Clinics that teach people to walk again after a stroke or a spinal injury need two or three therapists to hold the patient and move the legs. They need a lower limb rehabilitation exoskeleton with its own wheeled lifting frame. It should raise a patient from a backless bench, hold the body up, move hips and knees through a natural step and roll along the floor with the patient. One therapist must be able to fit it, steer it and watch the patient from in front. Patient and therapist must each have a stop within reach. If power fails, the patient must stay up and be lowered by hand.

It works indoors on level floors, is wiped with disinfectant, and goes from room to room. We expect to sell 100 a year. It is a mid-priced clinical product, so cost matters, but less than safety and fit.

The maker is a medium machine builder with metal, plastics, casting, textile, woodworking and electronics suppliers within reach, and its own assembly and test floor.

| Need | Target or limit |
|---|---|
| Patient | up to 100 kg |
| Hip to knee; knee to sole | 400 to 480 mm; 480 to 550 mm |
| Hip breadth; waist | 320 to 380 mm; 900 to 1,050 mm |
| Bench height | 450 mm |
| Walking speed | at least 0.2 m/s |
| Lifting force | 1,000 N in use, 3,000 N rated |
| Forearm support; hand grip | 500 N; 400 N down, each |
| Foot support; push handle | 500 N; 300 N down |
| Force on thigh; on shin | 220 N rearward; 370 N forward |
| Doorway | 900 mm clear |
| Length parked; height | 1,500 mm; 1,700 mm |
| Machine mass | 100 kg |
| Supply | 48 V battery, 240 W mean, 2 h |
| Safety | IEC 60601-1, IEC 80601-2-78 |

**Design reasoning**

**What a limp patient asks**

The worst patient weighs 981 N and gives no help. Three cases size the machine: the body hanging from the frame, all the weight on one slightly bent knee, and a straight leg held level. Hands and forearms add loads far in front of whatever carries them.

**Column behind, rails on either side**

An overhead hoist must stand higher than a standing patient, which breaks the 1,700 mm limit. A column in front must stay beyond the knees of a seated patient, 480 mm ahead of the hips, and it blocks the therapist's view. I put the column behind, its face 484 mm from the hip axis. The price is heel room. The controller therefore limits the knee by the hip's angle: with the hip at 0°, to 48° on a 490 mm shank. The step needs about 38°.

Two low rails are joined by one cross member behind the patient, so the feet walk between them. Fixed castors stand in front and braked swivel castors behind. With about 500 N on a front wheel, 848 mm ahead of the cross member, the 50 x 30 x 3 steel tube sees 500 x 848 / 3,890 = 109 MPa. It also bends by about 8 mm, which I accept for a rail only 30 mm high.

The patient hangs 627 mm ahead of the two 40 x 50 x 2 posts: 615 N m over about 2 x 4,500 mm³, through their lightening holes, is 68 MPa. Four runner blocks on two size 20 rails, 160 mm apart in height, take about 1.9 kN each from the patient's weight.

**The lift sets the walking pace**

A stiff leg raises the hip in mid-step. With 320 mm steps the rise is 160² / (2 x 873) = 15 mm, and the lift must follow it in 0.6 s. That asks for 25 mm/s, which a 5 mm ball screw gives at 300 rpm. The gear motor's 5 N m makes about 5.7 kN at 90% efficiency, against the 3 kN rating.

A self-locking trapezoidal screw at 30% efficiency would need 8 N m for 3 kN, and it could not lower the patient by gravity. The ball screw runs back under load, so a spring brake sits on its top end. Patient and carriage, about 1,400 N, put 1.1 N m on a 4 N m brake. Its hand lever lowers the patient without power.

**One drive, used four times**

With all the weight on one knee bent by 13.3°, the knee stands 50 mm off the line from hip to ankle: 49 N m. The longest legs in the brief bend by 12.2° in the same step and ask 52 N m. A size 20 strain wave gear rated 52 N m just covers this. Size 25 is about 85 mm across and does not fit the 80 mm joint.

A 0.5 N m frameless motor through a 30:24 belt and the 120:1 gear gives 0.5 x 150 x 0.7 = 52 N m. The gear limits the peak to 113 N m. A level straight leg asks about 92 N m, or some 105 at the longest, so the controller allows that for seconds only.

A motor in line with the gear would bring the leg's face to about 105 mm from the joint disc. Beside the gear, in the lower link, it stays within 85 mm. At the widest hip setting that leaves over 30 mm to the rails. One crossed roller bearing carries the joint's side moment, since the foot's middle lies 75 mm inboard of the disc face. Hardened pins in arc grooves back up the software limits.

**Fitting the body**

The thigh adjusts from 385 to 495 mm and the shank from 440 to 540 mm, in 10 mm steps. Screws would set any length, but slowly, four times per patient. Instead a button carries a 6 mm pin out of square-sided notches, and rubber pads slow the freed leg. Each hip moves 18 mm in and 37 mm out on a hand screw, and a lever clamps it.

The ankle has no motor. Each extra kilogram there adds 8 to 10 N m to a raised leg that is already near the gear's peak. A spring of about 4 N m lifts the toe instead.

Cuffs push the leg. The shin cuff sits 140 mm below the knee, where 52 N m is 371 N. Its hinged plate is 21.8 x 16 mm at the root, and 370 N at 80 mm gives 32 MPa. Groin straps carry the patient, and the waist belt holds the pelvis in place.

**Arms that rise with the patient**

The armrests ride on the carriage, so they keep their height against the body. A grip is 988 mm ahead of its side arm: 400 N twists the 40 x 40 x 3 steel tube with 395 N m, or 48 MPa in shear. The 60 x 30 x 3 aluminium beam sees 65 MPa and bends by about 12 mm over its free length; the tube's twist adds about 5 mm at the grip.

**A hundred machines a year**

Most pieces run at 100 to 400 a year, too few for moulds or dies. Frame pieces are sawn or laser-cut steel, welded. The seats of the lift rails are milled after welding, because heat moves them. Link channels, slides and joint housings are milled 6061 aluminium, and hubs and shafts are turned. Leg shells and the covers' end caps are printed PA12, which needs no draft and makes left and right hands without tools. Covers are 1 mm sheet to save mass. Motors, gears, bearings, rails, screws, castors and buckles are bought.

**Power, stops and leads**

A 480 Wh battery sits in one foot box; contactors and the safety board sit in the other. The stop on the column and the stop on each grip all open the contactors and close the lift brake. The leg joints have no brakes: their drivers short the windings, so a raised leg sinks slowly. One lead runs to each leg, with loops for the lift, the hip and the knee. Clips take any pull off the plugs.

**Building and service**

The base and spine are welded and coated, then come lift, electrics, covers and pelvis. Each drive is built on the bench and bolted into its link. Shells and cuffs follow, then the belt, and the armrests go on last. Each shell comes off with four screws and lifts clear of its lead. Cuff and belt pads are held by hook tape, as glued ones could not come off for washing. The belt pad's tape runs only round the back, clear of the hip brackets, which move with the width. Whether the pad's free ends, 68 mm long, stay flat is to be tested.

**Against the brief**

- Patient of 100 kg: not shown for standing and stepping, as 49 of 52 N m as drawn rests on a guessed 70% efficiency. At the longest legs no torque is left in hand, so both are to be tested. If the drive falls short, the standing knee must be kept straighter. A leg held level exceeds the continuous rating.
- Leg lengths: met, 385 to 495 mm and 470 to 570 mm. The ankle axis is only 30 mm above the sole, lower than a human ankle, so the shank cuff will creep a little. If that chafes, the ankle block must be made taller and the shank link shorter by as much, to keep the range.
- Hip breadth: met, 296 to 406 mm inside the padding. Waist: met, 800 to 1,200 mm.
- Bench: met in height, as the hip comes down to 525 mm. The bench must fit between the rails, 696 mm apart at their nose caps. Missed for a limp patient: the thigh plates force him to sit on the front edge, where he can slide off before the groin straps hold him. The thigh cuffs must come off by hand, brackets and all, and go on once he is up. A catch that does this and still carries the 220 N has to be worked out.
- Speed: met by calculation. The lift's 2 x 0.6 s a step allow 0.27 m/s; the 0.2 asked leaves it 0.4 s a step to reverse.
- Lift: met in the drive, 5.7 kN for 3,000 N rated. At the hips that load puts 3,000 x 627 / 9,000 = 209 MPa in the posts and about 1,200 x 848 / 3,890 = 262 in the rails, of 355; their welds have yet to be worked out. If the lift overruns its lower switch at full thrust, a stop plate of 10 mm would see an estimated 325 MPa against a yield of 355. So the plate is 15 mm thick: 325 x (10 / 15)² = 144 MPa. This is to be tested. The upper stop, an 8 mm aluminium plate, still needs its own sum.
- Forearm and grip: met in the tubes. Both loads at once put (400 x 763 + 500 x 441) / 4,700 = 112 MPa in the beam, of 276, and 89 in shear in the side arm, of 205. Missed for long use in the welds at the sleeve, which see an estimated 170 MPa, to be tested. Leaned on at every step they can crack, so larger gussets must be worked out, for the load on the therapist's pull handles as well.
- Foot: met, 500 x 81 / 446 = 91 MPa in the plate, of 276.
- Push handle: met, 300 x 610 / (4 x 770) = 59 MPa of 276, but it rises and sinks with the lift.
- Thigh: met for a single push, about 95 MPa in the upper bracket, across its slots, of 193. Fatigue there, from a push at every step, has to be worked out. Shin: met, 32 MPa in the hinged plate, of 276.
- Doorway: met, at 813 mm when rolling forward and at 894 mm while both rear castors point outward. Their pedals would then span 924 mm as bought, so each is cut 15 mm shorter: 924 - 30 = 894 mm. They stand out 43 - 15 = 28 mm behind the rails, and whether a shoe still works them is to be tested.
- Length: met, 1,321 mm. Height: met, 1,523 mm.
- Mass: estimated at 79 kg; to be weighed.
- Battery: 480 / 240 = 2 h, with no reserve; to be tested. Missed once the pack ages, so a larger one must be chosen.
- Stops: met for the therapist beside or behind the patient; from in front only the grips' stops are in reach. Met for a patient with one good hand, as each grip has a stop. A thumb stick on the right grip would leave a patient who cannot use the left hand without one, and the brief asks for no stick.
- One therapist: missed from in front, the rest to be tested. Screen and push handle are behind the patient, so they cannot be used while watching from in front. A hand control on a lead, with its own stop, and a pull handle at each armrest's front end must serve there. The control's keys, the way of its lead past the patient and a place for the handles clear of the raised knees have to be worked out. As these handles are almost above the fixed castors, steering by them is to be tested. The model has neither control nor handles yet, nor the larger gussets and the thigh cuffs' catch, and all of them hold up its release.
- Power failure: the brake holds and its lever lowers the patient; to be tested.
- Disinfectant: painted and anodised faces can be wiped. Missed on the leather arm pads, fabric cuffs, waist belt, groin straps and slot pleats, which soak it up; they need coated fabric and webbing.
- Standards: to be tested.
- Cost: not costed; suppliers' prices are needed before release.

design.py (build123d, millimetres) builds the pieces and their assembly, and ends with product, the parts list, where each made piece names the folder of its shop programs. Its other words: bodies: what moves as one, the first standing still; joins: how the copies of a body hold; joints: a tree, each at 0 in the pose drawn; stops: copies that meet at the end of a range; couples: gears, screws, belts and cables; rolls: how it runs on the floor; springs: their two ends; cables: drawn only; order: each copy with the way it comes from, and how far; show: about six seconds of the product at work; along: threaded on before the wire is fixed; slings: cloth or cord fast to two bodies; carries: the load of its use; yearly: how many are made in a year; spec: the ratings, loads, sizes and flows of such a product; drives: what moves each axis; tools: tool points with their payload. Part 1 of 6:

FILE: design.py
"""Lower limb rehabilitation exoskeleton on a wheeled lifting frame. x: the patient's left, y: the rear, z: up."""
import contextlib
import functools
import math

from build123d import *


# ---------------------------------------------------------------- screw tables
PITCH = {3: 0.5, 4: 0.7, 5: 0.8, 6: 1, 8: 1.25, 10: 1.5, 12: 1.75}
CORE = {3: 2.5, 4: 3.3, 5: 4.2, 6: 5, 8: 6.8, 10: 8.5, 12: 10.2}
CLEAR = {3: 3.4, 4: 4.5, 5: 5.5, 6: 6.6, 8: 9, 10: 11}
SINK = {3: 6.5, 4: 8, 5: 9.5, 6: 11, 8: 14.5}  # counterbores for ISO 4762 heads
CAP_HEAD = {3: (5.5, 2.5), 4: (7, 3), 5: (8.5, 4), 6: (10, 5), 8: (13, 6), 10: (16, 8)}  # head, key
BUTTON_HEAD = {3: (5.7, 1.65, 2), 4: (7.6, 2.2, 2.5), 5: (9.5, 2.75, 3), 6: (10.5, 3.3, 4)}  # head, height, key
PAN_HEAD = {4.2: (8, 3.5)}
NUT = {5: (8, 6.2), 6: (10, 7)}  # ISO 7040: across flats, height
RIVET_NUT = {4: (6, 11), 5: (7, 12)}  # reduced head: hole, length
WELD_NUT = {5: (10, 4)}  # DIN 929: across flats, height
WASHER = {5: (10, 5.3, 1)}  # ISO 7089: outside, bore, thickness
BEARINGS = {"686": (6, 13, 5, 8.2), "6800": (10, 19, 5, 12.9)}  # bore, outside, width, top of the inner ring
BALL_BAND = 1.2
WAVE_WASHERS = {"686": (12.6, 10, 0.2, 0.8), "6800": (18.6, 15.3, 0.25, 1)}  # outside, bore, sheet, working height
LEAD_IN, TIGHT, PILOT_TIGHT = 0.5, 0.01, 0.008  # chamfer of every seat; how tight bearings sit on their shafts, and the small pilot bearing: m5
FLOATING, BONDED, NIP = 0.01, 0.02, 0.2  # play of an outer ring that slides, and of one that is glued; the gap that lets screws clamp a ring
SHEET_T, PRINT_PLAY = 1, 0.3  # all covers; where a printed piece fits on or in another
EDGE_BREAK, MILLED_BREAK = 0.2, 0.3  # on the cut edges that a hand meets, where the piece is too large to tumble: brushed, or chamfered on the mill

# ---------------------------------------------------------------- axes, as they stand
HIP_X, HIP_Y, HIP_Z = 192, -145, 975  # inner face of the joint discs
THIGH, SHANK = 385, 490
LEFT, RIGHT = 1, -1
POSE, TOE_UP = {RIGHT: (13.5, 41), LEFT: (9, 16)}, 13  # hip and knee flexion; ankle
HIP_RANGE, KNEE_RANGE, ANKLE_RANGE = (-20, 100), (-5, 100), (-15, 20)
THIGH_RANGE, SHANK_RANGE = (385, 495), (440, 540)
LIFT_RANGE, WIDTH_RANGE = (-450, 100), (-18, 37)  # the hips come down to 525, below those of a patient on a 450 chair
STANCE_KNEE, GAIT_STEP, GAIT_RISE, SEATED = 8, 320, 45, 90  # the standing leg's knee at its straightest, length of a step, rise of the swinging foot; hip and knee on a chair
HEEL_R, HEEL_GAP = 101, 20  # the heel's reach from the ankle, and what the controller keeps between it and the column

# ---------------------------------------------------------------- base
RAIL_X, RAIL_Z, RAIL_Y = 376, 116, (-551, 728)
RAIL = (50, 30, 3, 5)  # width, height, wall, corner; 110 MPa at the cross member under the rated load, where the weld's toes are ground
DECK_Z = RAIL_Z + RAIL[1]
CROSS = (180, 30, 2, 4)
CROSS_HOLE, CROSS_HOLES_X = 50, (-280, -190, -72, 0, 72, 190, 280)  # lighten and drain its underside
COLUMN_Y = 430  # middle of column, boxes and cross member
CROSS_L = 2 * RAIL_X - RAIL[0]
CASTOR_Y, CASTOR_H, CASTOR_TRAIL, CASTOR_TURN = (-508, 689), 108, 30, 55
CASTOR_PLATE, CASTOR_HOLES = (60, 86, 2.5), (44, 70)
WHEEL_D, WHEEL_W, AXLE_D = 75, 32, 8
PAD_T, PAD_WINDOW = RAIL_Z - CASTOR_H, (32, 54, 6)
SEAT_D, SEAT_BOLTS = 18, [(x, y) for x in (-112, -32, 32, 112) for y in (-55, 55)]
NOSE_W, NOSE_Y, NOSE_Z = 56, (-555, -450, -350), (120, 143, 186)
NOSE_TOP = (28, -533, -478)  # width, front, rear
NOSE_SCREWS = [(x, y) for y in (-455, -400) for x in (-16, 16)]  # from below
NOSE_WALL, NOSE_BLEND, TAIL_Y = 2.5, 2, (700, 732)
SKIRT = (8, 29, 560)  # depth of the rail cover's skirt in front, at the rear, and where it reaches that
BOX_X, BOX_Z, BOX_R, BOX_SLANT = (149, 354), (122, 282), 14, 0.17
BOX_SCREW = (316, 131)
TRIM_T, TRIM_OUTLINE = 3, [(128, 139), (150, 163), (282, 163), (305, 143), (349, 143), (349, 117)]
BATTERY, BATTERY_X = (170, 130, 95), 248
TRAY, TRAY_X, STANDOFF_H = (186, 168, 4), -252, 8
SAFETY_BOARD, BOARD_T, PLUG_H = (110, 80), 1.6, 9
SAFETY_PLUGS = {"power": (-47, 16), "logic": (-47, -4), "coil 1": (-49, -16), "coil 2": (-49, -26),
                "lift": (-27, 32), "right leg": (-5, 32), "left leg": (17, 32), "resistor": (36, 32),
                "brake": (49, 18), "stop": (49, 7), "left stop": (49, -6), "panel": (49, -19),
                "upper limit": (-28, -35), "lower limit": (-12, -35), "right stop": (24, -35)}

# ---------------------------------------------------------------- column: about its own middle, heights from the floor
COLUMN_HALF, COLUMN_TOP, COLUMN_R = 148, 1440, (24, 3)
FACE_Y = CROSS[0] / 2 + SHEET_T  # outer faces of the covers
FRONT_SLOT, SIDE_SLOT = (70, 560, 1400), (54, 565, 1400)  # width, from, to
SIDE_SLOT_Y = 18
CABLE_WAY, CABLE_WAY_Z = (80, 85, 10), 217.5  # into the foot boxes
BEZEL, BEZEL_T = (164, 516, 1425), SHEET_T
PLEAT_PITCH = 19
STILE, STILE_Y = 8, (-45, 80)
STILE_SCREWS = {STILE_Y[0]: (405, 764, 1380), STILE_Y[1]: (405, 587, 862, 1380)}
FOOT_T, POST, POST_X, POST_FRONT = 8, (40, 50, 2, 4), 70, 27
RAIL_SEAT, SEAT_SHOULDER = (25, 6), 2  # a bar on each post, milled after welding
GUIDE_Y = POST_FRONT - RAIL_SEAT[1] + SEAT_SHOULDER
POST_Y = POST_FRONT + POST[1] / 2
POST_Z = (DECK_Z + FOOT_T, 1402)
POST_HOLE, POST_HOLE_PITCH, POST_HOLE_ROWS = 25, 45, ((190, 550), (705, 1380))  # lighten the side walls, clear of the decks
PLATE_T, TOP_T, GUSSET = 8, 8, (85, 150, 4)
TOP_Z = POST_Z[1] + PLATE_T
GUIDE_Z, GUIDE_PITCH, GUIDE_END = (600, 1400), 60, 10  # size 20 profile rail
GUIDE, BLOCK, BLOCK_HOLES = (20, 17.5), (44, 77.5, 30), (32, 36)
SCREW_Y, SCREW_D, SCREW_LEAD, SCREW_Z = 42, 20, 5, (688, 1390)
SUPPORT, SUPPORT_PCD, SUPPORT_PILOT, DECK_BORE = 52, 50, 40, 42  # FK15 and FF15 screw supports, set true to the rails
FIXED_SUPPORT, FLOATING_SUPPORT = (15, -17), (9, 17)  # flange, end of the pilot
SCREW_DECK_Z, MOTOR_DECK_Z = 673, 590  # upper faces
MOTOR_DECK_T, DECK_LUG, DECK_HOLE, DECK_HOLE_AT = 15, (16, 3), 20, (18, 7)  # the lug for the motor's rear screw: width, reach; two holes lighten the deck
LIFT_MOTOR, LIFT_MOTOR_PCD, COUPLING_Z = (60, 165, 40), 52, (598, 638)
BRAKE, BRAKE_PCD, BRAKE_FLANGE = (87, 42.3), 72, 6  # size 06 spring brake with its own ground flange
RELEASE = (8, 107, 32)  # its hand release: rod, reach, height
BRAKE_BORE, BRAKE_KEY, SHAFT_FLAT = 14, (5, 16, 4), 5.5  # key: width, length, floor of its way
BUFFER, BUFFER_STUD, BUFFER_X, BUFFER_Y = (30, 20), 8, 28, -16
LIMIT_D, LIMIT_SUNK = 12, 7  # the switches trip 3 before the buffers
SADDLE_X, SADDLE_Z, SADDLE_D, RISER_D = 110, STILE_SCREWS[STILE_Y[1]][2], 36, 22  # for the cables
CAP_Z, CAP_SCREWS, STOP_AT, STOP_PANEL_T = (1434, 1490), [(-112, 20), (112, 20)], (-95, -30), 5
SCREEN_DEPTH, SCREEN_HOUSING = 30, (25, 35, 3)  # the computer behind its bezel; its housing: height on the cover, room below for plugs, wall
CRANK_HOLE = 20  # for winding by hand
SCREEN, SCREEN_CUT, SCREEN_Z, SWITCH_Z = (180, 110, 6), (156, 86), 1345, 330

# ---------------------------------------------------------------- carriage and pelvis
CARRIAGE, CARRIAGE_T, CARRIAGE_Z = (276, 230), 15, 1175
CARRIAGE_WINDOWS = ((44, 54, 8, 0, -15), (52, 40, 8, 0, 72))  # behind the neck and the nut bracket
CARRIAGE_Y = GUIDE_Y - BLOCK[2]  # its rear face
BLOCK_DZ = 80
NUT_BRACKET, NUT_BRACKET_Z, NUT_PCD = (92, 82, 40), 1225, 47
CELL, BALL_NUT = (58, 22), (36, 51, 10)
NECK_W, NECK_Y, NECK_Z = 60, 266, (1100, 1225)
NECK_CAP, NECK_CAP_BOLTS, NECK_WINDOW, JAW_R = (96, 15), (36, 75), ((343, 381), (1120, 1205)), 4.2
CLIP_Y, CLIP_Z, CLIP_H = 373, NECK_Z[0] + 9, 7  # of the legs' cables
GROOVE_Y, GROOVE_Z, GROOVE = (301, 357), 1135, (10, 9)  # their way through the front slot, too narrow for a finger
GROMMET_Y, NECK_GROMMET = 338, (8, 6)  # length, bore; it keeps the cable in the groove, clear of the slot's edge
NECK_SCREWS = [(x, z) for x in (-18, 18) for z in (1115, 1205)]
BEAM, BEAM_Y, BEAM_Z, BEAM_PLAY = (50, 50, 4, 5), 290, 1175, 0.4  # pelvis crossbeam of drawn tube
SLIDE_X, SLIDE_H, SLIDE_FRONT, SLIDE_CAP_T = (172, 242), 80, 243, 12
SLIDE_WINDOW, SLIDE_R = (26, 34), 10.2
LEAD_SCREW, LEAD_X, LEAD_Z = (8, 2), (27, 255), 1238  # Tr8 x 2, one to a side
LEAD_NUT, LEAD_NUT_PCD, LEAD_LUG = (22, 3.5, 10.2, 15), 16, (12, 25)  # flange and body of the nut; its lug on the slide
HORN_X, HORN_TOP, LEAD_BUSH, LEAD_KNOB, LEAD_COLLAR = (36, 48), 1248, (10, 13, 15, 1), (50, 24, 26), (25, 8)  # the screws' bearings on the neck cap
STOP_HEAD, LEVER_STUD = CAP_HEAD[4][0] / 2, 20
BEAM_STOPS = (SLIDE_X[0] + WIDTH_RANGE[0] - STOP_HEAD, SLIDE_X[1] + WIDTH_RANGE[1] + STOP_HEAD)
BEAM_HALF, BEAM_PLUG_HEAD, PLUG_DEPTH = 295, 2, 10  # it ends 3 short of the armrests' sleeves
ARM_T, ARM_Z, ARM_FRONT = 20, (1090, 1136, 1192), -168  # pelvis arm
ARM_DOWEL, ARM_DOWEL_DZ, ARM_DOWEL_SLIP = (6, 20), (-32, -6), 6.02  # they set the leg plumb: pressed into the slide, a slip fit in the arm
P_CLIP, HIP_CLIP = (5, 1.2, 10, 9), (-106, 1112)  # cable, wall, width, reach; its screw on the pelvis arm
HANGER_T, HANGER_BLOCK = 30, (112, 197)  # its thick upper end, above the hip
HANGER_SCREWS = [(-h, y) for h in (130, 180) for y in (-11, 11)]
PELVIS_X, PELVIS_Y, PELVIS_Z, SHELL_T = (214, 262), (-176, 218), (1052, 1200), 2.5
PELVIS_SCREW_Y, PELVIS_SCREW_Z, PELVIS_SEAM_Z = (0, 205), 1164, 1181
BELT_BRACKET, BELT_BRACKET_Z = (40, 5), (1118, 1251)
HOOK_EYE, BELT_CLAMP, BELT_CLAMP_Z = (12, 36, 1129), (44, 36, 3), 1188  # eye for a groin strap: hole, reach, height
BELT_T, BELT_Y, BELT_Z, WEBBING, WEBBING_Z = 4, (-283, -28), (1143, 1228, 1283), (50, 2), 1176
BELT_X = HIP_X - BELT_BRACKET[1] - WEBBING[1] - BELT_T / 2
BELT_LAP, BINDING, PAD_BINDING = (-75, 98), (7.5, 1, 23), (10, 1)  # where the outer and the inner end lie; edge tapes: width, thickness, how far behind the hip they begin
BELT_PAD_T, BELT_PAD_Y, LINING_PLAY = 10.5, -190, 1  # foam inside the belt, where it begins in front, and the room round each clamp in the lining under it
BELT_BUCKLE_X, TAIL_DROP, GROIN_X, GROIN_DROP, GROIN_LAP = 50, 10, (10, 88), 22, 60
WEBBING_TAIL = [(-138, 0, 110), (-194, 36, 14), (-203, 62)]
BELT_CORNER, RING_TURN = 88, {RIGHT: 14, LEFT: 30}
STAY, BACK_PLATE, BACK_PLATE_Z = (20, 30), (190, 5), (1112, 1256)
GROIN_STRAP, GROIN_SLOT, GROIN_FOLDS = (38, 2), (50, 12, 6), (6, 1250, 1175)  # slot: place, bar, height; stowed: plies, their top, the last one's foot
GROIN_PAD, PADDED_PLY = (76, 12), 2  # width and thickness; stowed, it lies in the fold behind that ply

# ---------------------------------------------------------------- armrests
REST_X, REST_Z, REST_Y = 335, 1195, (-557, 430)
REST = (60, 30, 3, 4)
SLEEVE, SLEEVE_Y, SLEEVE_SCREW_Y = (70, 40, 2.5, 4), (226, 474), 262
SLEEVE_GAP = (SLEEVE[1] - REST[1]) / 2 - SLEEVE[2]  # all round the beam
LINER_L, LINER_PLAY, JACK_X, NUT_SINK = 50, 0.8, 22, 8  # the collar's liner; the two screws that lift the beam's end; the rivet nut's countersink
SIDE_ARM, FLANGE, FLANGE_X, FLANGE_BOLTS = (40, 40, 3, 4), (38, 100, 8), 119, 35  # 95 MPa with 400 N on a grip
ARM_GUSSET = (60, 3)  # legs, thickness
PACKER, PACKER_Y = (52, 40, SLEEVE_GAP), 405
BULKHEAD_T, ARM_BUSHING, ARM_CABLE_Y = 3, (12, 8, 15, 6), -9  # cable bushing: hole, bore, flange, length; the cable's place in the side arm
PLEATS = {"Front": dict(width=80, depth=10, lower=(FRONT_SLOT[1] - 5, NECK_Z[0]), upper=(NECK_Z[1], FRONT_SLOT[2] + 5)),
          "Side": dict(width=88, depth=6, lower=(SIDE_SLOT[1] - 5, REST_Z - SIDE_ARM[1] / 2), upper=(REST_Z + SIDE_ARM[1] / 2, SIDE_SLOT[2] + 5))}
SLEEVE_END_T = 3
STUB, STUB_Y = (50, 25, 1.5, 3), (SLEEVE_Y[1] + SLEEVE_END_T, 566)
PUSH_BAR, PUSH_BAR_Y, BAR_CHEEK_T, BAR_BOLT_Y = (25, 2), 607, 5, (505, 545)  # 42 clear of the screen, for the hand
CUSHION, CUSHION_Y, CUSHION_SCREWS = (100, 52, 10), (-516, 85), (-440, -215, 10)  # width, height, board
COVER_T, CUSHION_R, PIPING_D = 1, (9, 6), 2.5  # radii along the pad and round its ends
GRIP_Y, GRIP_BORE, GRIP_D, GRIP_H, GRIP_HEAD = -537, 22.2, 32, 94, (36, 40)
GRIP_WAY, GRIP_HOLLOW, HEAD_SCREW_Z = 8, (14, 18), 7  # the way passes the small plug at the switch's end of its lead, 7.4 across corners at most
HEAD_BORE, HEAD_COLLAR_H, SWITCH_FLAT = 27.5, 12, 7.4  # the bore takes a 19 mm tube spanner; the flat keeps a switch from turning

# ---------------------------------------------------------------- leg: x down the link, y forward on the right leg, z outward
DISC_D, DISC_T, BAR_W, BLEND_R = 80, 11.9, 43.9, 40
DISC_PCD, PILOT_D, DOWEL_D = 36, 20, 4
BAR_HOLE, BAR_HOLES_X = 2.5, (-44, -51)
HIP_GROOVE, KNEE_GROOVE = (90, 62), (0, 55)  # middle and half angle of the stop grooves
FACE_U = 15  # inner face of the drive
ROLLER = (50, 66, 8)  # crossed roller bearing CRBS 508 UU
RETAINER_T, RETAINER_R, STOP_PIN_SLIP = 3, 36.5, 4.1  # the housing alone locates the stop pins
CLAMP_D, CLAMP_T, CUP_THREAD = 34, 2, 5  # a size 20 flexspline takes eight M5 on 24
PILOT_RELIEF = (18.6, 3)  # drill and tap run out past the root of the hub's pilot
HUB_FLANGE_D, CUP_U, SHIM_T = 54, 26, 0.1
SPLINE, SPLINE_PCD, CUP_D, CUP_PCD, CUP_BORE, CUP_L, CUP_BOSS = (70, 7.5), 62, 50.4, 24, 16, 21.3, (32, 4.3)  # size 20 cup set
SPLINE_U = CUP_U + CUP_L
WAVE_D, WAVE_BORE, WAVE_H = 48.3, 9, 12.2
RIM_U, LID_U = SPLINE_U + 4, (56, 61, 66.5)  # drive plate: seat of the motor, top, top of its boss
TOP_BEARING_U, PULLEY_U, PULLEY_H = 60.5, 67, 11.2
READER, READER_U, READER_SCREWS = (7, 14, 24), 27, (35, 42)
TAIL, TAIL_SCREWS, TAIL_DOWELS = (71, 60, 16), [(50, -9), (50, 9), (63, -21), (63, 21)], [(63, -7), (63, 7)]
BELT_PITCH, BELT_W, GEAR_TEETH, MOTOR_TEETH, MOTOR_X = 3, 9, 30, 24, 109.46  # HTD 3M, 100 teeth
WAVE_RATIO, JOINT_TORQUE = 120, (52, 113)  # 150 to 1 with the belt: at 70% the motor gives 52 N m, and the gear limits the peak
CAN_D, CAN_U, CAN_NOSE, CAN_PCD, CAN_SCREW_PCD = 70, 27.5, 26, 65, 48
STATOR, STATOR_U, ROTOR = (60, 43, 10, 4.5), 35.5, (41.8, 33, 14)  # frameless motor 60 x 10
CAP_T, CAP_FEET = 3, 2.9
GUARD, GUARD_U, GUARD_SCREW, GUARD_EYE = (17.3, 16, 1.6), (66, 80.5), (47, 23), (-8, 24, 70)  # radii round both pulleys and wall; top of its notches, and its rim; its screws; its cable clips
DRIVER_BOARD = (-28, 82, 58)  # from, to along the link, about the motor; width
DRIVER_PLUGS = {"bus A": (75, -13.5), "bus B": (75, 13.5), "encoder": (46, 24), "sensor": (46, -24), "motor": (24, 0)}
PHASE_PADS = [(DRIVER_PLUGS["motor"][0], 12.5 * k) for k in (-1, 0, 1)]
DRIVER_FOOT = [(77, 0)]  # a post between the bus plugs
CHANNEL_W, CHANNEL_WEB, CHANNEL_TOP, POCKET_TOP, LINK_PLATE_T = 62, 4, 42, 78, 3
CHANNEL_U = FACE_U - LINK_PLATE_T
WALL_Y, SLIDE_PLAY = 26.5, 0.1
SLIDE_SLOT = (18, 21)  # lightens the end that stays in the channel: width, distance from that end and from the last notch
LOCK_W, LOCK_T, LOCK_PIN, LOCK_TRAVEL, LOCK_STEP, LOCK_HEAD = 18, 6, 6, 8, 10, (12, 28)
LOCK_SPRING, LOCK_SEAT = (8, 0.9, 22, 6), 5.5  # outside, wire, fitted length, height on the link; its seat in the channel
DRAG_PAD, DRAG_PAD_AT, DRAG_POCKET = (8, 4), (14.5, 15.5), 10  # squeezed by a fifth, with room to bulge, each holds 30 N of the hanging leg
BRIDGE = (40, 9)
SHELL_SCREW_U, TAB_W, TAB_R = 24, 14, 4
LINKS = {  # rows of a shell: place, half width, outer face; tabs: place, half width
    "Thigh": dict(length=THIGH, range=THIGH_RANGE, end=312, lock=264, tabs=((48, 42), (213, 38.5)), cuff=(122, 223), cuff_pitch=40, pads=2,
                  rows=((-60, 47, 85), (30, 47, 85), (130, 46, 85), (230, 43, 81), (328, 39, 73))),
    "Shank": dict(length=SHANK, range=SHANK_RANGE, end=378, lock=309, tabs=((48, 42), (268, 35)), cuff=(140,), cuff_pitch=36, pads=1,
                  rows=((-45, 47, 85), (30, 47, 85), (130, 46, 85), (230, 42, 76), (320, 37, 63), (392, 31, 52)))}
SHELL_FULLNESS, SHELL_U = 4, 15.5
LEAD_NOTCH, KNEE_INLET = 8, (4, 67)  # the knee's lead lies in notches that are open to the shells' rims, so that they lift off it

# ---------------------------------------------------------------- cuffs and feet
CUFF_U, WRAP_T, CUFF_PAD_T = -96, 5, 10.5
THIGH_PAD, THIGH_PAD_X, THIGH_PAD_Y = (204, 136), 152, -130
THIGH_WRAP, THIGH_WRAP_X = (126, 77, 33, 44), 243  # height, half width, front, corner; closed on itself, it lets out for thighs of 650 round
WRAP_END, STRAP_RUN = {"Thigh": -105, "Shank": 58}, {"Thigh": 100, "Shank": 40}  # where the inner end of a wrap lies, and the spare length of its strap past the corner
THIGH_LINER, THIGH_LINER_SCREWS, SHIN_LINER = (64, 120, 3), (40, 90), (90, 124, 4)  # they clamp the wraps from inside
THIGH_WINDOW = (88, 34, 10)  # in the plate behind the pad
BRACKET = (66, 4, 36, -112)  # height, thickness, front end, inner end
STRAP, BUCKLE, BELT_BUCKLE = (38, 1.5), (66, 46, 24), (84, 62, 30)  # buckles: length, width, from the middle to each bar
PLY_GAP = 0.2  # between two layers of one strap
TAIL_TURN, TAIL_X = {RIGHT: 88, LEFT: 35}, {RIGHT: -35, LEFT: -4}
SHIN, SHIN_END, FINGER = 60, -72, 22
SHIN_ARM, SHIN_PLATE_Y, SHIN_FACET = (16, -36, 91), (82, 95), -36  # thickness, rear end and front of the arm; faces of the plate; where its facet begins
SHIN_TAIL, SHIN_WEB, SHIN_SWING = 40, (36, 44, 3), 90  # the plate's tail lies in the arm's fork, and shuts on a web
LATCH, LATCH_Y, LATCH_KNOB = 6, 54, (19, 32)
SHIN_PAD, SHIN_PAD_X, SHANK_WRAP = (252, 128), 158, (130, 73, -25, 43)  # the wrap lets out for calves of 450 round
WRAP_CORNER, SHANK_WRAP_GAP, SHANK_STRAP_FROM = 8, 7, -30  # beside the liners; from the shin arm to the wrap's middle line; where the strap is sewn on in front
FASTENER, PAD_FASTENER, KNUCKLE_HOLE = (100, 50), (84, 30, -15), 5.2  # the pads' tape lies clear of the liners' screws; the last is its shift on the shin liner
ANKLE_PIN, ANKLE_BAR, ANKLE_TAIL, ANKLE_BOSS, BUSH = 12, 28, 28, (22, 20), (14, 7, 20, 1)  # the boss spreads the two bushes
ANKLE_X, ANKLE_Y, ANKLE_U = (-16, 32), (-38, 80), (-1.1, 13, 40)  # block: top, bottom; rear, front; inner face, pocket floor, outer face
ANKLE_EDGE = 3
ANKLE_SPRING, SPRING_U, CHEEK_T = (15, 2.5, 54, 20), 6.8, 5  # outside, wire, fitted length, below the axis
CHEEK_SCREWS, BLOCK_SCREWS = [(2, 42), (2, 66), (8, -31)], [(-31, 6), (72, 6), (-24, 26), (60, 26)]  # the last goes in from above
SOLE, SOLE_Y, SOLE_U, TREAD_T, INSOLE_T = (130, 5), (-92, 104), -75, 3, 2
GUIDE_X, CABLE_GUIDE = -40, (30, 9)
LADDER, RATCHET, RATCHET_FLOOR = (28, 62, 4), (40, 24), 3.6  # where the ladder strap leaves its arch, its straight end, its pitch; length and width of the buckle
HEEL_T, HEEL_H, HEEL_FRONT, HEEL_BOSS_H, INSTEP, INSTEP_AT, INSTEP_LEAN = 4, (56, 24), 56, 7, (18, 3, 22), (34, 13), 62


# ================================================================ features
RISE, HANG = (Align.CENTER, Align.CENTER, Align.MIN), (Align.CENTER, Align.CENTER, Align.MAX)
EAST, WEST, REAR, FRONT, UP, DOWN = (1, 0, 0), (-1, 0, 0), (0, 1, 0), (0, -1, 0), (0, 0, 1), (0, 0, -1)
BOTH, CUT = (-1, 1), Mode.SUBTRACT


def seats(points, way):
    """Places on a face whose z points out of the work: holes are sunk there and screws sit there."""
    return [Plane(p, z_dir=way).location for p in points]


def on(z, spots, way=UP):
    return seats([(x, y, z) for x, y in spots], way)


def circle_of(count, d, start=0, x=0):
    return [(x + d / 2 * math.cos(a), d / 2 * math.sin(a)) for a in (math.radians(start + k * 360 / count) for k in range(count))]


def grid(dx, dy, x=0, y=0):
    return [(x + i * dx / 2, y + j * dy / 2) for i in BOTH for j in BOTH]


def sunk(places, depth):
    return [place * Pos(0, 0, -depth) for place in places]


def holes(places, d, depth):
    with Locations(*places):
        Cylinder(d / 2, depth, align=HANG, mode=CUT)


def tapped(places, m, depth):
    """Blind threads, drilled three pitches deeper."""
    holes(places, m, depth)
    holes(places, CORE[m], depth + 3 * PITCH[m])


def reamed(places, d, depth):
    """Blind dowel holes; the pilot drill goes a little deeper."""
    holes(places, d, depth)
    holes(places, d - 0.2, depth + 1)


def counterbores(places, m, sink, depth):
    holes(places, CLEAR[m], depth)
    holes(places, SINK[m], sink)


def lead_in(places, d, size=LEAD_IN):
    with Locations(*places):
        Cone(d / 2, d / 2 + size, size, align=HANG, mode=CUT)


def countersinks(places, m, depth):
    """For ISO 10642 heads."""
    holes(places, CLEAR[m], depth)
    lead_in(places, CLEAR[m], (2.24 * m - CLEAR[m]) / 2)


def block(xs, ys, zs, mode=Mode.ADD):
    with Locations((sum(xs) / 2, sum(ys) / 2, sum(zs) / 2)):
        Box(abs(xs[1] - xs[0]), abs(ys[1] - ys[0]), abs(zs[1] - zs[0]), mode=mode)


def disc(d, z0, z1, x=0, y=0, mode=Mode.ADD):
    with Locations((x, y, z0)):
        Cylinder(d / 2, z1 - z0, align=RISE, mode=mode)


def outline(points, radius=0):
    """A face through corners (x, y) or (x, y, radius)."""
    if sum(a[0] * b[1] - b[0] * a[1] for a, b in zip(points, points[1:] + points[:1])) < 0:
        points = points[::-1]
    face = Face(Wire.make_polygon([p[:2] for p in points]))
    for p in points:
        if r := p[2] if len(p) > 2 else radius:
            face = face.fillet_2d(r, [face.vertices().sort_by_distance((*p[:2], 0))[0]])
    return face


def oblong(xs, ys, radius=0):
    return outline([(xs[0], ys[0]), (xs[1], ys[0]), (xs[1], ys[1]), (xs[0], ys[1])], radius)


def centred(w, h, radius=0, x=0, y=0):
    return oblong((x - w / 2, x + w / 2), (y - h / 2, y + h / 2), radius)


def mirrored(half):
    """Corners of an outline that is symmetric about x = 0."""
    return half + [(-p[0], *p[1:]) for p in half[::-1]]


def slab(face, z0, z1, plane=Plane.XY, mode=Mode.ADD):
    """Extrudes a sketch on that plane from z0 to z1."""
    extrude(plane.offset(z0) * face, amount=z1 - z0, dir=plane.z_dir, mode=mode)


ALONG_X, ALONG_Y = Plane.YZ, Plane.ZX  # sketches in (y, z) and (z, x)
FROM_FRONT = Plane.XZ  # sketches in (x, z); heights count toward -y


def slots(spots, length, d, z0, z1, angle=0, plane=Plane.XY):
    with BuildSketch() as sketch:
        with Locations(*spots):
            SlotCenterToCenter(length, d, rotation=angle)
    slab(sketch.sketch, z0, z1, plane, CUT)


def turned(profile, mode=Mode.ADD):
    """Revolves corners (diameter, z) about z."""
    revolve(Plane.XZ * outline([(p[0] / 2, *p[1:]) for p in profile]), Axis.Z, mode=mode)


def tube(section, z0, z1, plane):
    w, h, wall, corner = section
    slab(centred(w, h, corner) - centred(w - 2 * wall, h - 2 * wall, corner - wall), z0, z1, plane)


def inner_screws(spots, section, clear, access):
    """Holes in a lying tube for screws that bear on the inside of its top; head and driver pass through its bottom."""
    holes(on(section[1] / 2, spots), clear, section[2])
    holes(on(-section[1] / 2, spots, DOWN), access, section[2])


def lying(section):
    """A section for a tube along y, its width along x."""
    return (section[1], section[0], *section[2:])


def bent(path, t, z0, z1, plane=Plane.XY, mode=Mode.ADD):
    """A strip of thickness t along a middle line of corners (x, y) or (x, y, inner radius[, top]), standing from z0 to z1 or to each corner's top."""
    points, pieces = [Vector(p[:2]) for p in path], []
    tops = [p[3] if len(p) > 3 else z1 for p in path]
    start = points[0]
    for k in range(1, len(path)):
        way, back = (points[k] - points[k - 1]).normalized(), 0
        if k < len(path) - 1:
            then, r = (points[k + 1] - points[k]).normalized(), path[k][2] + t / 2
            turn = math.atan2(way.cross(then).Z, way.dot(then))
            back = r * math.tan(abs(turn) / 2)
        end, left = points[k] - way * back, Vector(-way.Y, way.X)
        side = [p - left * t / 2 + Vector(0, 0, z) for p, z in ((start, z0), (end, z0), (end, tops[k]), (start, tops[k - 1]))]
        pieces.append(Solid.extrude(Face(Wire.make_polygon(side)), left * t))
        if back:
            cross = [end + left * (s * t / 2) + Vector(0, 0, z) for s, z in ((-1, z0), (1, z0), (1, tops[k]), (-1, tops[k]))]
            pieces.append(Solid.revolve(Face(Wire.make_polygon(cross)), abs(math.degrees(turn)), Axis(end + left * math.copysign(r, turn), (0, 0, turn))))
            start = points[k] + then * back
    add(plane * pieces[0].fuse(*pieces[1:]).clean(), mode=mode)


def break_edges(sheet, t, size, where=lambda middle: True):
    """Chamfers a sheet's outline and its slots on both sides; size 0 leaves the blank as it is cut."""
    if size:
        sides = sheet.faces().filter_by(lambda face: 2 * face.area > t * sum(edge.length for edge in face.edges()))
        borders = [edge for face in sides for wire in face.wires() if len(wire.edges()) > 1 for edge in wire.edges()]
        chamfer([edge for edge in borders if sum(edge.is_same(other) for other in borders) == 1 and where(edge @ 0.5)], size)


def fold_pitch(t):
    """Between the two legs of a strap that is turned round a bar."""
    return 4 * t + PLY_GAP


def through_buckle(size, t, corner_at, radius, turn, run):
    """Corners (along, height, inner radius) of a strap's end, counted from the middle of the buckle and of the strap below it.
    It comes round the buckle's bar, and lies back on itself round a corner that begins at corner_at, until it has turned so far."""
    length, _, bar = size
    high, lap = fold_pitch(t), radius + t + PLY_GAP
    leaves = length / 2 + 2
    lands = math.atan2(leaves - corner_at, radius + high) + math.acos(lap / math.hypot(leaves - corner_at, radius + high))
    turn = math.radians(turn)
    half, reach = (lands + turn) / 2, lap / math.cos((turn - lands) / 2)
    end = (corner_at + lap * math.sin(turn) + run * math.cos(turn), lap * math.cos(turn) - run * math.sin(turn) - radius)
    return [(bar - high / 2, 0, t), (bar - high / 2, high, t), (leaves, high, 2 * t), (corner_at + reach * math.sin(half), reach * math.cos(half) - radius, lap - t / 2), end]


def ring(outer, bore, z0, z1):
    with BuildPart() as part:
        disc(outer, z0, z1)
        disc(bore, z0, z1, mode=CUT)
    return part.part


def hexagon(across_flats):
    with BuildSketch() as sketch:
        RegularPolygon(across_flats / 2, 6, major_radius=False)
    return sketch.sketch


# ================================================================ standard parts
def make_screw(name):
    """ISO 4762, 7380, 10642, 4017, 4026 or a pan head tapping screw, by its name."""
    kind, size = name.split()
    d, length = (float(v) for v in size.lstrip("M").split("x"))
    tip = min(0.12 * d, 0.6)
    shank = [(0, -length), (d - 2 * tip, -length), (d, tip - length)]
    with BuildPart() as screw:
        if kind == "ISO4762":
            head, key = CAP_HEAD[d]
            turned(shank + [(d, 0), (head, 0), (head, 0.9 * d), (head - 0.2 * d, d), (0, d)])
            slab(hexagon(key), 0.45 * d, d, mode=CUT)
        elif kind == "ISO7380":
            head, high, key = BUTTON_HEAD[d]
            turned(shank + [(d, 0), (head, 0), (head, 0.15 * high), (0.8 * head, 0.65 * high), (0.45 * head, high), (0, high)])
            slab(hexagon(key), 0.3 * high, high, mode=CUT)
        elif kind == "ISO10642":
            turned(shank + [(d, -0.62 * d), (2.24 * d, 0), (0, 0)])
            slab(hexagon(BUTTON_HEAD[d][2]), -0.4 * d, 0, mode=CUT)
        elif kind == "ISO4017":
            turned(shank + [(d, 0), (0, 0)])
            slab(hexagon(NUT[d][0]), 0, 2 * d / 3)
        elif kind == "ISO4026":
            turned(shank + [(d, 0), (0, 0)])
            slab(hexagon(d / 2), -length / 3, 0, mode=CUT)
        else:
            head, high = PAN_HEAD[d]
            turned([(0, -length), (0.2 * d, -length), (d, 0.8 * d - length), (d, 0), (head, 0), (head, 0.58 * high), (0.65 * head, high), (0, high)])
            slab(centred(0.5 * head, 0.12 * head) + centred(0.12 * head, 0.5 * head), 0.45 * high, high, mode=CUT)
    return screw.part


def make_panel_nut(thread, flats):
    with BuildPart() as nut:
        slab(hexagon(flats), 0, 3)
        disc(thread, 0, 3, mode=CUT)
    return nut.part


def make_lock_nut(m):
    flats, high = NUT[m]
    with BuildPart() as nut:
        slab(hexagon(flats), 0, 0.75 * high)
        disc(0.94 * flats, 0, high)
        disc(m, 0, high, mode=CUT)
    return nut.part


def make_rivet_nut(m):
    return ring(RIVET_NUT[m][0], m, 0, RIVET_NUT[m][1])


def make_weld_nut(m):
    flats, high = WELD_NUT[m]
    with BuildPart() as nut:
        slab(hexagon(flats), 0, high)
        disc(m, 0, high, mode=CUT)
    return nut.part


def make_washer(m):
    outer, bore, t = WASHER[m]
    return ring(outer, bore, 0, t)


def make_p_clip():
    """About its screw; the cable runs along x."""
    d, t, wide, reach = P_CLIP
    with BuildPart() as clip:
        slab(oblong((-wide / 2, wide / 2), (-4.5, reach), 1), 0, t)
        with Locations(*seats([(0, reach, d / 2 + t)], EAST)):
            Cylinder(d / 2 + t - 0.1, wide)
            Cylinder(d / 2, wide, mode=CUT)
        holes(on(t, [(0, 0)]), CLEAR[4], t)
    return clip.part


def make_dowel(d, length):
    with BuildPart() as pin:
        turned([(0, 0), (0.8 * d, 0), (d, 0.1 * d), (d, length - 0.1 * d), (0.8 * d, length), (0, length)])
    return pin.part


def make_rivet(grip):
    with BuildPart() as rivet:
        turned([(0, 2.4), (3.4, 1.9), (7, 0), (4, 0), (4, -grip), (7, -grip), (3.4, -grip - 1.9), (0, -grip - 2.4)])
    return rivet.part


def make_disc(d, z0, z1):
    with BuildPart() as part:
        disc(d, z0, z1)
    return part.part


def make_bearing_ring(name, inner):
    bore, outside, wide, middle = BEARINGS[name]
    seat, play = (bore, 0) if inner else (outside, 0.1)
    land, low = middle + 2 * play, (wide - BALL_BAND) / 2 - play
    with BuildPart() as race:
        turned([(seat, 0), (land, 0), (land, low), (land + BALL_BAND, low), (land + BALL_BAND, wide - low), (land, wide - low), (land, wide), (seat, wide)])
    return race.part


def make_wave_washer(bearing_name):
    outer, bore, t, high = WAVE_WASHERS[bearing_name]
    turns, wave = [math.radians(10 * k) for k in range(36)], (high - t) / 2
    rims = [Edge.make_spline([(d / 2 * math.cos(a), d / 2 * math.sin(a), wave + wave * math.cos(3 * a)) for a in turns], periodic=True) for d in (bore, outer)]
    with BuildPart() as washer:
        extrude(Face.make_surface_from_curves(*rims), amount=t, dir=UP)
    return washer.part


# ================================================================ base
CASTOR_SPOTS = grid(*CASTOR_HOLES)
STRAP_SCREWS = [(0, s * (BATTERY[1] / 2 + 15)) for s in BOTH]
TRAY_SCREWS = grid(TRAY[0] - 14, TRAY[1] - 12)
CROSS_NUTS = on(CROSS[1] / 2, [(x + BATTERY_X, y) for x, y in STRAP_SCREWS] + [(x + TRAY_X, y) for x, y in TRAY_SCREWS])
CROSS_NUTS += [place for s in BOTH for place in seats([(x * BOX_SCREW[0], s * CROSS[0] / 2, 0) for x in BOTH], (0, s, 0))]
SAFETY_AT, LIFT_DRIVER_AT = (32, -32), (9, 43)  # on the tray
SAFETY_HOLES = grid(SAFETY_BOARD[0] - 10, SAFETY_BOARD[1] - 10)
DRIVER_HOLES = circle_of(4, CAN_PCD, 45)
CONTACTOR, CONTACTOR_AT, CONVERTER, CONVERTER_AT = (30, 46, 50), [(-72, -40), (-40, -40)], (40, 50, 22), (-58, 36)
FUSE_HOLDER, FUSE_HOLDER_AT = (12, 30, 16), (-86, 30)
PRECHARGE, PRECHARGE_AT = (16, 28, 14), (-29, 36)
RESISTOR, RESISTOR_Y = (46, 66, 24), -23  # on the foot plate


def ears(size, x=0, y=0):
    """The two fixing holes of a bought module."""
    return [(x, y + s * (size[1] / 2 + 5)) for s in BOTH]


def make_base_rail():
    with BuildPart() as rail:
        tube(lying(RAIL), *RAIL_Y, ALONG_Y)
        holes(on(RAIL[1] / 2, NOSE_SCREWS), CLEAR[4], RAIL[1])
    return rail.part


def make_cross_member():
    with BuildPart() as member:
        tube(CROSS, -CROSS_L / 2, CROSS_L / 2, ALONG_X)
        holes(on(CROSS[1] / 2, SEAT_BOLTS), SEAT_D, CROSS[1])
        holes(CROSS_NUTS, RIVET_NUT[4][0], CROSS[2])
        spots = [(x, 0) for x in CROSS_HOLES_X]
        drains = on(-CROSS[1] / 2, spots, DOWN)
        holes(drains, CROSS_HOLE, CROSS[2])
        lead_in(drains + on(CROSS[2] - CROSS[1] / 2, spots), CROSS_HOLE, EDGE_BREAK)
    return member.part


def make_seat_bush():
    """Welded through the cross member; takes a column bolt."""
    d = SEAT_D - 0.2
    with BuildPart() as bush:
        turned([(10, 0), (d - 1, 0), (d, LEAD_IN), (d, CROSS[1] - LEAD_IN), (d - 1, CROSS[1]), (10, CROSS[1])])
    return bush.part


def make_castor_pad():
    with BuildPart() as pad:
        slab(centred(CASTOR_PLATE[0] - 4, CASTOR_PLATE[1] - 2, 5) - centred(*PAD_WINDOW), 0, PAD_T)
        holes(on(PAD_T, CASTOR_SPOTS), 6, PAD_T)
    return pad.part


def castor_plate():
    slab(centred(*CASTOR_PLATE[:2], 7), -CASTOR_PLATE[2], 0)
    holes(on(0, CASTOR_SPOTS), CLEAR[6], CASTOR_PLATE[2])


def castor_legs(top, trail):
    axle, half = WHEEL_D / 2 - CASTOR_H, WHEEL_W / 2 + 3
    leg = outline([(-22, top), (22, top), (trail / 2 + 27, (top + axle) / 2 + 8, 40), (trail + 9, axle - 10, 9), (trail - 11, axle - 10, 9)])
    for s in BOTH:
        slab(leg, s * half, s * (half + 2.5), ALONG_X)
        slab(Pos(trail, axle) * hexagon(13), s * (half + 2.5), s * (half + 8), ALONG_X)
    with Locations(Location((0, trail, axle), (0, 90, 0))):
        Cylinder(AXLE_D / 2, 2 * half + 20)


def make_fixed_castor_bracket():
    with BuildPart() as bracket:
        castor_plate()
        castor_legs(-CASTOR_PLATE[2], 0)
    return bracket.part


def make_swivel_castor_plate():
    with BuildPart() as plate:
        castor_plate()
        disc(46, -8, -CASTOR_PLATE[2])
    return plate.part


def make_swivel_castor_fork():
    with BuildPart() as fork:
        disc(52, -14, -8)
        disc(61, -17, -14)
        castor_legs(-17, CASTOR_TRAIL)
        slab(outline([(25, -14.5), (62, -19), (71, -23.1), (71, -26.1), (61, -21.5), (25, -17)]), -9, 9, ALONG_X)  # brake pedal, cut to pass a doorway when it points outward
    return fork.part


def make_castor_wheel():
    half = WHEEL_W / 2
    with BuildPart() as wheel:
        turned([(AXLE_D + 0.2, -half - 2.8), (16, -half - 2.8), (48, -half), (WHEEL_D, -half, 9), (WHEEL_D, half, 9), (48, half), (16, half + 2.8), (AXLE_D + 0.2, half + 2.8)])
    return wheel.part


def make_rail_cover(side, edge):
    """About the middle of the rail's top; the skirt is on the outer side and deepens toward the rear."""
    out, t = RAIL[0] / 2 + SHEET_T / 2, SHEET_T
    with BuildPart() as cover:
        bent([(t / 2, -RAIL[0] / 2), (t / 2, out, 2), (-SKIRT[1], out)], t, NOSE_Y[1], TAIL_Y[0], ALONG_Y)
        slab(outline([(NOSE_Y[1], -SKIRT[0]), (SKIRT[2], -SKIRT[1]), (NOSE_Y[1], -SKIRT[1])]), out - t, out + t, ALONG_X, CUT)
        holes(on(t, NOSE_SCREWS[2:]), CLEAR[4], t)
        break_edges(cover, t, edge)
    return cover.part if side == LEFT else mirror(cover.part, Plane.YZ)


def make_rail_cover_left(edge=EDGE_BREAK):
    return make_rail_cover(LEFT, edge)


def make_rail_cover_right(edge=EDGE_BREAK):
    return make_rail_cover(RIGHT, edge)


def rail_plug(y0, y1):
    w, h = (size - 2 * RAIL[2] - PRINT_PLAY for size in RAIL[:2])
    slab(centred(h, w, 3, DECK_Z - RAIL[1] / 2) - centred(h - 4, w - 4, 1, DECK_Z - RAIL[1] / 2), y0, y1, ALONG_Y)

def make_nose_cover():
    half, top, floor, t = NOSE_W / 2, NOSE_TOP[0] / 2, DECK_Z + SHEET_T, NOSE_WALL
    (front, skirt, rear), (low, seam, high) = NOSE_Y, NOSE_Z
    with BuildPart() as nose:
        slab(outline([(front, seam), (NOSE_TOP[1], high, 12), (NOSE_TOP[2], high, 60), (rear + 15, seam + 1), (rear + 15, seam)]), -half, half, ALONG_X)
        slab(outline([(z, x) for x, z in mirrored([(half, seam), (top, high + 1)])]), front, rear + 15, ALONG_Y, Mode.INTERSECT)
        fillet(nose.edges().filter_by(lambda e: abs(e.center().X) > top - 1 and e.center().Z > floor), NOSE_BLEND)
        slab(outline([(skirt, seam), (skirt, floor), (rear, floor), (rear, high), (rear + 15, high), (rear + 15, seam)]), -half, half, ALONG_X, CUT)
        for inset, z in ((0, seam - 0.8), (0.8, seam)):  # the skirt, under a seam
            slab(outline(mirrored([(half - inset, front + inset, NOSE_BLEND), (half - inset, skirt)])), low, z)
        slab(oblong((low - 9, DECK_Z + 0.2), (-RAIL[0] / 2 - 0.2, RAIL[0] / 2 + 0.2), 4), RAIL_Y[0], skirt + 1, ALONG_Y, CUT)
        with BuildPart(mode=CUT):  # hollow
            slab(outline([(front + 2 * t, seam), (front + 2 * t, DECK_Z), (NOSE_TOP[1] + 2, high - t, 9), (NOSE_TOP[2], high - t, 57), (rear - 20, floor + 4), (rear - 20, seam)]), -half, half, ALONG_X)
            slab(outline([(z, x) for x, z in mirrored([(half - t - 1.5, seam), (half - t - 1.5, DECK_Z + 0.2), (top - t, high)])]), front, rear, ALONG_Y, Mode.INTERSECT)
            for x, y in NOSE_SCREWS:
                slab(oblong((x - math.copysign(5, x), math.copysign(half, x)), (y - 4.5, y + 4.5), 2), DECK_Z + 0.2, high, mode=CUT)
        rail_plug(RAIL_Y[0], RAIL_Y[0] + 20)
        holes(on(DECK_Z, NOSE_SCREWS, DOWN), 3.3, 11)
    return nose.part


def make_tail_cap():
    with BuildPart() as cap:
        slab(oblong((-NOSE_W / 2, NOSE_W / 2), TAIL_Y), RAIL_Z + 1, DECK_Z + 4)
        chamfer(cap.edges().group_by(Axis.Z)[-1], 2)
        slab(oblong((RAIL_Z - 9, DECK_Z + 0.2), (-RAIL[0] / 2 - 0.2, RAIL[0] / 2 + 0.2), 4), TAIL_Y[0], RAIL_Y[1], ALONG_Y, CUT)
        rail_plug(RAIL_Y[1] - 20, RAIL_Y[1])
    return cap.part


def box_end(z, beyond=0):
    """x of the foot box's slanted end at that height."""
    return BOX_X[1] + (BOX_Z[1] - z) * BOX_SLANT + beyond


def make_box_cover(edge=EDGE_BREAK):
    y, top, low, bend = FACE_Y - SHEET_T / 2, BOX_Z[1] - SHEET_T / 2, DECK_Z + 4, BOX_Z[1] - BOX_R - SHEET_T
    with BuildPart() as cover:
        bent([(-y, BOX_Z[0]), (-y, top, BOX_R), (y, top, BOX_R), (y, BOX_Z[0])], SHEET_T, BOX_X[0], box_end(low), ALONG_X)
        inner = CROSS_L / 2 - 6
        slab(outline([(BOX_X[0], BOX_Z[0]), (inner, BOX_Z[0]), (inner, low), (box_end(low), low), (box_end(bend), bend), (box_end(bend), BOX_Z[1]), (BOX_X[0], BOX_Z[1])]), -FACE_Y, FACE_Y, FROM_FRONT, Mode.INTERSECT)
        holes(seats([(BOX_SCREW[0], FACE_Y, BOX_SCREW[1])], REAR), CLEAR[4], 2 * FACE_Y)
        break_edges(cover, SHEET_T, edge, lambda middle: middle.X < inner or middle.Z < low + 1)  # the end cap covers the slanted end
    return cover.part


def make_box_end_cap():
    low, high, half = DECK_Z + SHEET_T, BOX_Z[1] + 10, FACE_Y + 3

    def section(beyond, inset):
        return Face(Wire.make_polygon([(box_end(z, beyond), s * (half - inset - cut), z) for s, z, cut in
                                       ((-1, low, 0), (1, low, 0), (1, high - inset - 8, 0), (1, high - inset, 8), (-1, high - inset, 8), (-1, high - inset - 8, 0))]))

    with BuildPart() as cap:
        loft([section(-4, 0), section(6, 0), section(11, 5)], ruled=True)
        slab(outline([(box_end(low, -9), low), (box_end(low, 4), low), (box_end(BOX_Z[1], 4), BOX_Z[1]), (box_end(BOX_Z[1], -9), BOX_Z[1])]), -FACE_Y - PRINT_PLAY, FACE_Y + PRINT_PLAY, FROM_FRONT, CUT)
        slab(outline([(box_end(z, x), z) for x, z in ((0, low + 3), (8.5, low + 3), (8.5, BOX_Z[1] - 3), (0, BOX_Z[1] - 3))]), 4 - FACE_Y, FACE_Y - 4, FROM_FRONT, CUT)  # hollow
    return cap.part


def make_front_trim(edge=EDGE_BREAK):
    with BuildPart() as trim:
        slab(outline(mirrored(TRIM_OUTLINE), 2), 0, TRIM_T)
        holes(on(TRIM_T, [(s * BOX_SCREW[0], BOX_SCREW[1]) for s in BOTH]), CLEAR[4], TRIM_T)
        break_edges(trim, TRIM_T, edge)
    return trim.part


def make_battery():
    with BuildPart() as pack:
        slab(centred(*BATTERY[:2], 6), 0, BATTERY[2])
        fillet(pack.edges().group_by(Axis.Z)[-1], 4)
    return pack.part


def make_battery_strap():
    t, y, foot = SHEET_T, BATTERY[1] / 2 + SHEET_T / 2, BATTERY[1] / 2 + 22
    with BuildPart() as strap:
        bent([(-foot, t / 2), (-y, t / 2, 2), (-y, BATTERY[2] + t / 2, 2), (y, BATTERY[2] + t / 2, 2), (y, t / 2, 2), (foot, t / 2)], t, -25, 25, ALONG_X)
        x, top = BATTERY[0] / 2 + t / 2 + 0.3, BATTERY[2] + t / 2
        bent([(-x, top - 25), (-x, top, 2), (x, top, 2), (x, top - 25)], t, -20, 20, FROM_FRONT)
        holes(on(t, STRAP_SCREWS), CLEAR[4], t)
    return strap.part


def tray_standoffs():
    return [(x + SAFETY_AT[0], y + SAFETY_AT[1]) for x, y in SAFETY_HOLES] + [(x + LIFT_DRIVER_AT[0], y + LIFT_DRIVER_AT[1]) for x, y in DRIVER_HOLES + DRIVER_FOOT]


def tray_modules():
    return [spot for at in CONTACTOR_AT for spot in ears(CONTACTOR, *at)] + ears(CONVERTER, *CONVERTER_AT) + ears(FUSE_HOLDER, *FUSE_HOLDER_AT) + ears(PRECHARGE, *PRECHARGE_AT)


def make_tray():
    with BuildPart() as tray:
        slab(centred(*TRAY[:2], 5), 0, TRAY[2])
        slab(centred(SAFETY_BOARD[0] - 24, SAFETY_BOARD[1] - 16, 6, *SAFETY_AT), 0, TRAY[2], mode=CUT)
        holes(on(TRAY[2], TRAY_SCREWS), CLEAR[4], TRAY[2])
        holes(on(TRAY[2], tray_standoffs() + tray_modules()), 3, TRAY[2])
    return tray.part


def make_standoff():
    with BuildPart() as standoff:
        slab(hexagon(5.5), 0, STANDOFF_H)
        disc(3, -3, 0)
        disc(3, 2, STANDOFF_H, mode=CUT)
    return standoff.part


def make_module(size):
    """A bought electrical module with two fixing ears and two terminals."""
    with BuildPart() as module:
        slab(centred(*size[:2], 3), 0, size[2])
        slab(centred(10, size[1] + 20, 3), 0, 3)
        holes(on(3, ears(size)), CLEAR[3], 3)
        for s in BOTH:
            disc(6, size[2], size[2] + 5, y=s * size[1] / 4)
    return module.part


def make_safety_board():
    with BuildPart() as board:
        slab(centred(*SAFETY_BOARD), 0, BOARD_T)
        holes(on(BOARD_T, SAFETY_HOLES), 3.2, BOARD_T)
    return board.part


# ================================================================ column
STILE_X = COLUMN_HALF - SHEET_T - STILE / 2
STILE_SPOTS = [(s * STILE_X, y) for s in BOTH for y in STILE_Y]
GUIDE_HOLES = list(range(GUIDE_Z[0] + GUIDE_END, GUIDE_Z[1], GUIDE_PITCH))
SUPPORT_SPOTS = [(x, y + SCREW_Y) for x, y in circle_of(4, SUPPORT_PCD, 45)]
LIFT_MOTOR_SPOTS = [(x, y + SCREW_Y) for x, y in circle_of(4, LIFT_MOTOR_PCD)]
BRAKE_SPOTS = [(x, y + SCREW_Y) for x, y in circle_of(3, BRAKE_PCD, -90)]
BUFFER_SPOTS, LIMIT_SPOT = [(s * BUFFER_X, BUFFER_Y) for s in BOTH], [(0, BUFFER_Y - 4)]
POST_SPOTS = [(s * POST_X, POST_Y) for s in BOTH]
DECK_HALF = POST_X - POST[0] / 2
COUPLING_SCREWS = seats([(0, 15, z) for z in (COUPLING_Z[0] + 7, COUPLING_Z[1] - 7)], REAR)
RISER = (-112, 52)  # the cables to the top of the column
BRAKE_KEY_Z, SADDLE_REACH = TOP_Z + TOP_T + BRAKE_FLANGE + 9, STILE_X - STILE / 2 - SADDLE_X
SOCKET_X, SCREEN_SCREWS = 25, grid(SCREEN[0] - 12, SCREEN[1] - 12)


def make_foot_plate():
    half = COLUMN_HALF - SHEET_T
    with BuildPart() as plate:
        slab(outline(mirrored([(half - 20, -72), (half, -54), (half, STILE_Y[1] + STILE / 2 + 2), (half - 40, STILE_Y[1] + STILE / 2 + 2), (POST_X + 22, POST_Y + 34)]), 2), 0, FOOT_T)
        for s in BOTH:
            slab(centred(80, 72, 8, s * 136, 2), 0, FOOT_T, mode=CUT)
        slab(centred(76, 40, 8, 0, 22), 0, FOOT_T, mode=CUT)
        for s in BOTH:
            slab(centred(34, 30, 8, 0, s * 64), 0, FOOT_T, mode=CUT)
        holes(on(FOOT_T, SEAT_BOLTS), CLEAR[10], FOOT_T)
        countersinks(on(0, STILE_SPOTS, DOWN), 3, FOOT_T)
        holes(on(FOOT_T, [(x, RESISTOR_Y) for _, x in ears(RESISTOR)]), 3, FOOT_T)
        holes(on(FOOT_T, POST_SPOTS), 8, FOOT_T)  # vents of the posts
    return plate.part


def make_post():
    with BuildPart() as post:
        tube(POST, *POST_Z, Plane.XY)
        holes(seats([(0, -POST[1] / 2, z) for z in GUIDE_HOLES], FRONT), 5, POST[2])
        holes(seats([(POST[0] / 2, 0, z) for low, high in POST_HOLE_ROWS for z in range(low, high + 1, POST_HOLE_PITCH)], EAST), POST_HOLE, POST[0])
    return post.part


def make_rail_seat():
    """Both seats are milled and tapped in one set-up of the welded spine, so that the rails lie parallel and in one plane, each against its shoulder."""
    wide, thick = RAIL_SEAT
    with BuildPart() as seat:
        block((GUIDE[0] / 2 - wide, GUIDE[0] / 2), (-SEAT_SHOULDER, thick - SEAT_SHOULDER), GUIDE_Z)
        block((-GUIDE[0] / 2, GUIDE[0] / 2), (-SEAT_SHOULDER, 0), GUIDE_Z, CUT)
        holes(seats([(0, 0, z) for z in GUIDE_HOLES], FRONT), 5, thick)
    return seat.part


def make_post_cap():
    with BuildPart() as cap:
        slab(centred(POST[0] - 2, POST[1] - 2, 3), 0, PLATE_T)
        holes(on(PLATE_T, [(0, 0)]), 8, PLATE_T)
    return cap.part


def make_gusset():
    long, high, t = GUSSET
    with BuildPart() as gusset:
        slab(outline([(8, 0), (long, 0), (long, 10), (10, high), (0, high), (0, 8)]) - outline([(16, 16), (long - 26, 16), (16, high - 54)], 6), -t / 2, t / 2)
    return gusset.part


def deck(front):
    slab(outline(mirrored([(DECK_HALF - 5, front, 5), (DECK_HALF - 5, POST_FRONT + 2), (DECK_HALF, POST_FRONT + 7), (DECK_HALF, POST_Y + 20), (DECK_HALF - 12, POST_Y + 30)])), -PLATE_T, 0)
    holes(on(0, [(0, SCREW_Y)]), DECK_BORE, PLATE_T)


def make_screw_deck():
    with BuildPart() as plate:
        deck(SCREW_Y - 34)
        holes(on(0, SUPPORT_SPOTS), 5, PLATE_T)
        holes(on(0, LIFT_MOTOR_SPOTS), 7, PLATE_T)  # for the driver of the motor's screws
    return plate.part


def make_motor_deck():
    """Its nose is the lower end stop, for the lift's full thrust and the patient's weight; it is welded along the whole flat of both posts, above and below."""
    start, end, (lug, reach) = POST_FRONT + POST[3], POST_FRONT + POST[1] - POST[3], DECK_LUG
    half = [(DECK_HALF - 5, BUFFER_Y - BUFFER[0] / 2, BUFFER[0] / 2), (DECK_HALF - 5, start - 5), (DECK_HALF, start), (DECK_HALF, end), (lug / 2 + reach, end), (lug / 2, end + reach)]
    with BuildPart() as plate:
        slab(outline(mirrored(half)), -MOTOR_DECK_T, 0)
        holes(on(0, [(0, SCREW_Y)]), DECK_BORE, MOTOR_DECK_T)
        holes(on(0, mirrored([DECK_HOLE_AT])), DECK_HOLE, MOTOR_DECK_T)
        holes(on(0, LIFT_MOTOR_SPOTS), CLEAR[5], MOTOR_DECK_T)
        holes(on(0, BUFFER_SPOTS), BUFFER_STUD, MOTOR_DECK_T)
        holes(on(0, LIMIT_SPOT), LIMIT_D, MOTOR_DECK_T)
    return plate.part


def make_top_plate():
    """The brake's flange stands on it; the support's screws end 2 below that face."""
    half = COLUMN_HALF - SHEET_T
    with BuildPart() as plate:
        slab(outline(mirrored([(48, -36), (62, 0), (half - 22, 0), (half - 14, STILE_Y[0] - 7), (half, STILE_Y[0] - 7), (half, STILE_Y[1] + 7), (half - 30, STILE_Y[1] + 7), (half - 45, POST_Y + 26), (48, POST_Y + 26), (36, SCREW_Y + 44)]), 3), 0, TOP_T)
        holes(on(TOP_T, [(0, SCREW_Y), RISER]), RISER_D, TOP_T)
        holes(on(TOP_T, POST_SPOTS), CLEAR[8], TOP_T)
        holes(on(TOP_T, STILE_SPOTS), CLEAR[3], TOP_T)
        holes(on(TOP_T, BRAKE_SPOTS + CAP_SCREWS), 4, TOP_T)
        holes(on(TOP_T, SUPPORT_SPOTS), 5, TOP_T)
        holes(on(TOP_T, BUFFER_SPOTS), BUFFER_STUD, TOP_T)
        holes(on(TOP_T, LIMIT_SPOT), LIMIT_D, TOP_T)
    return plate.part
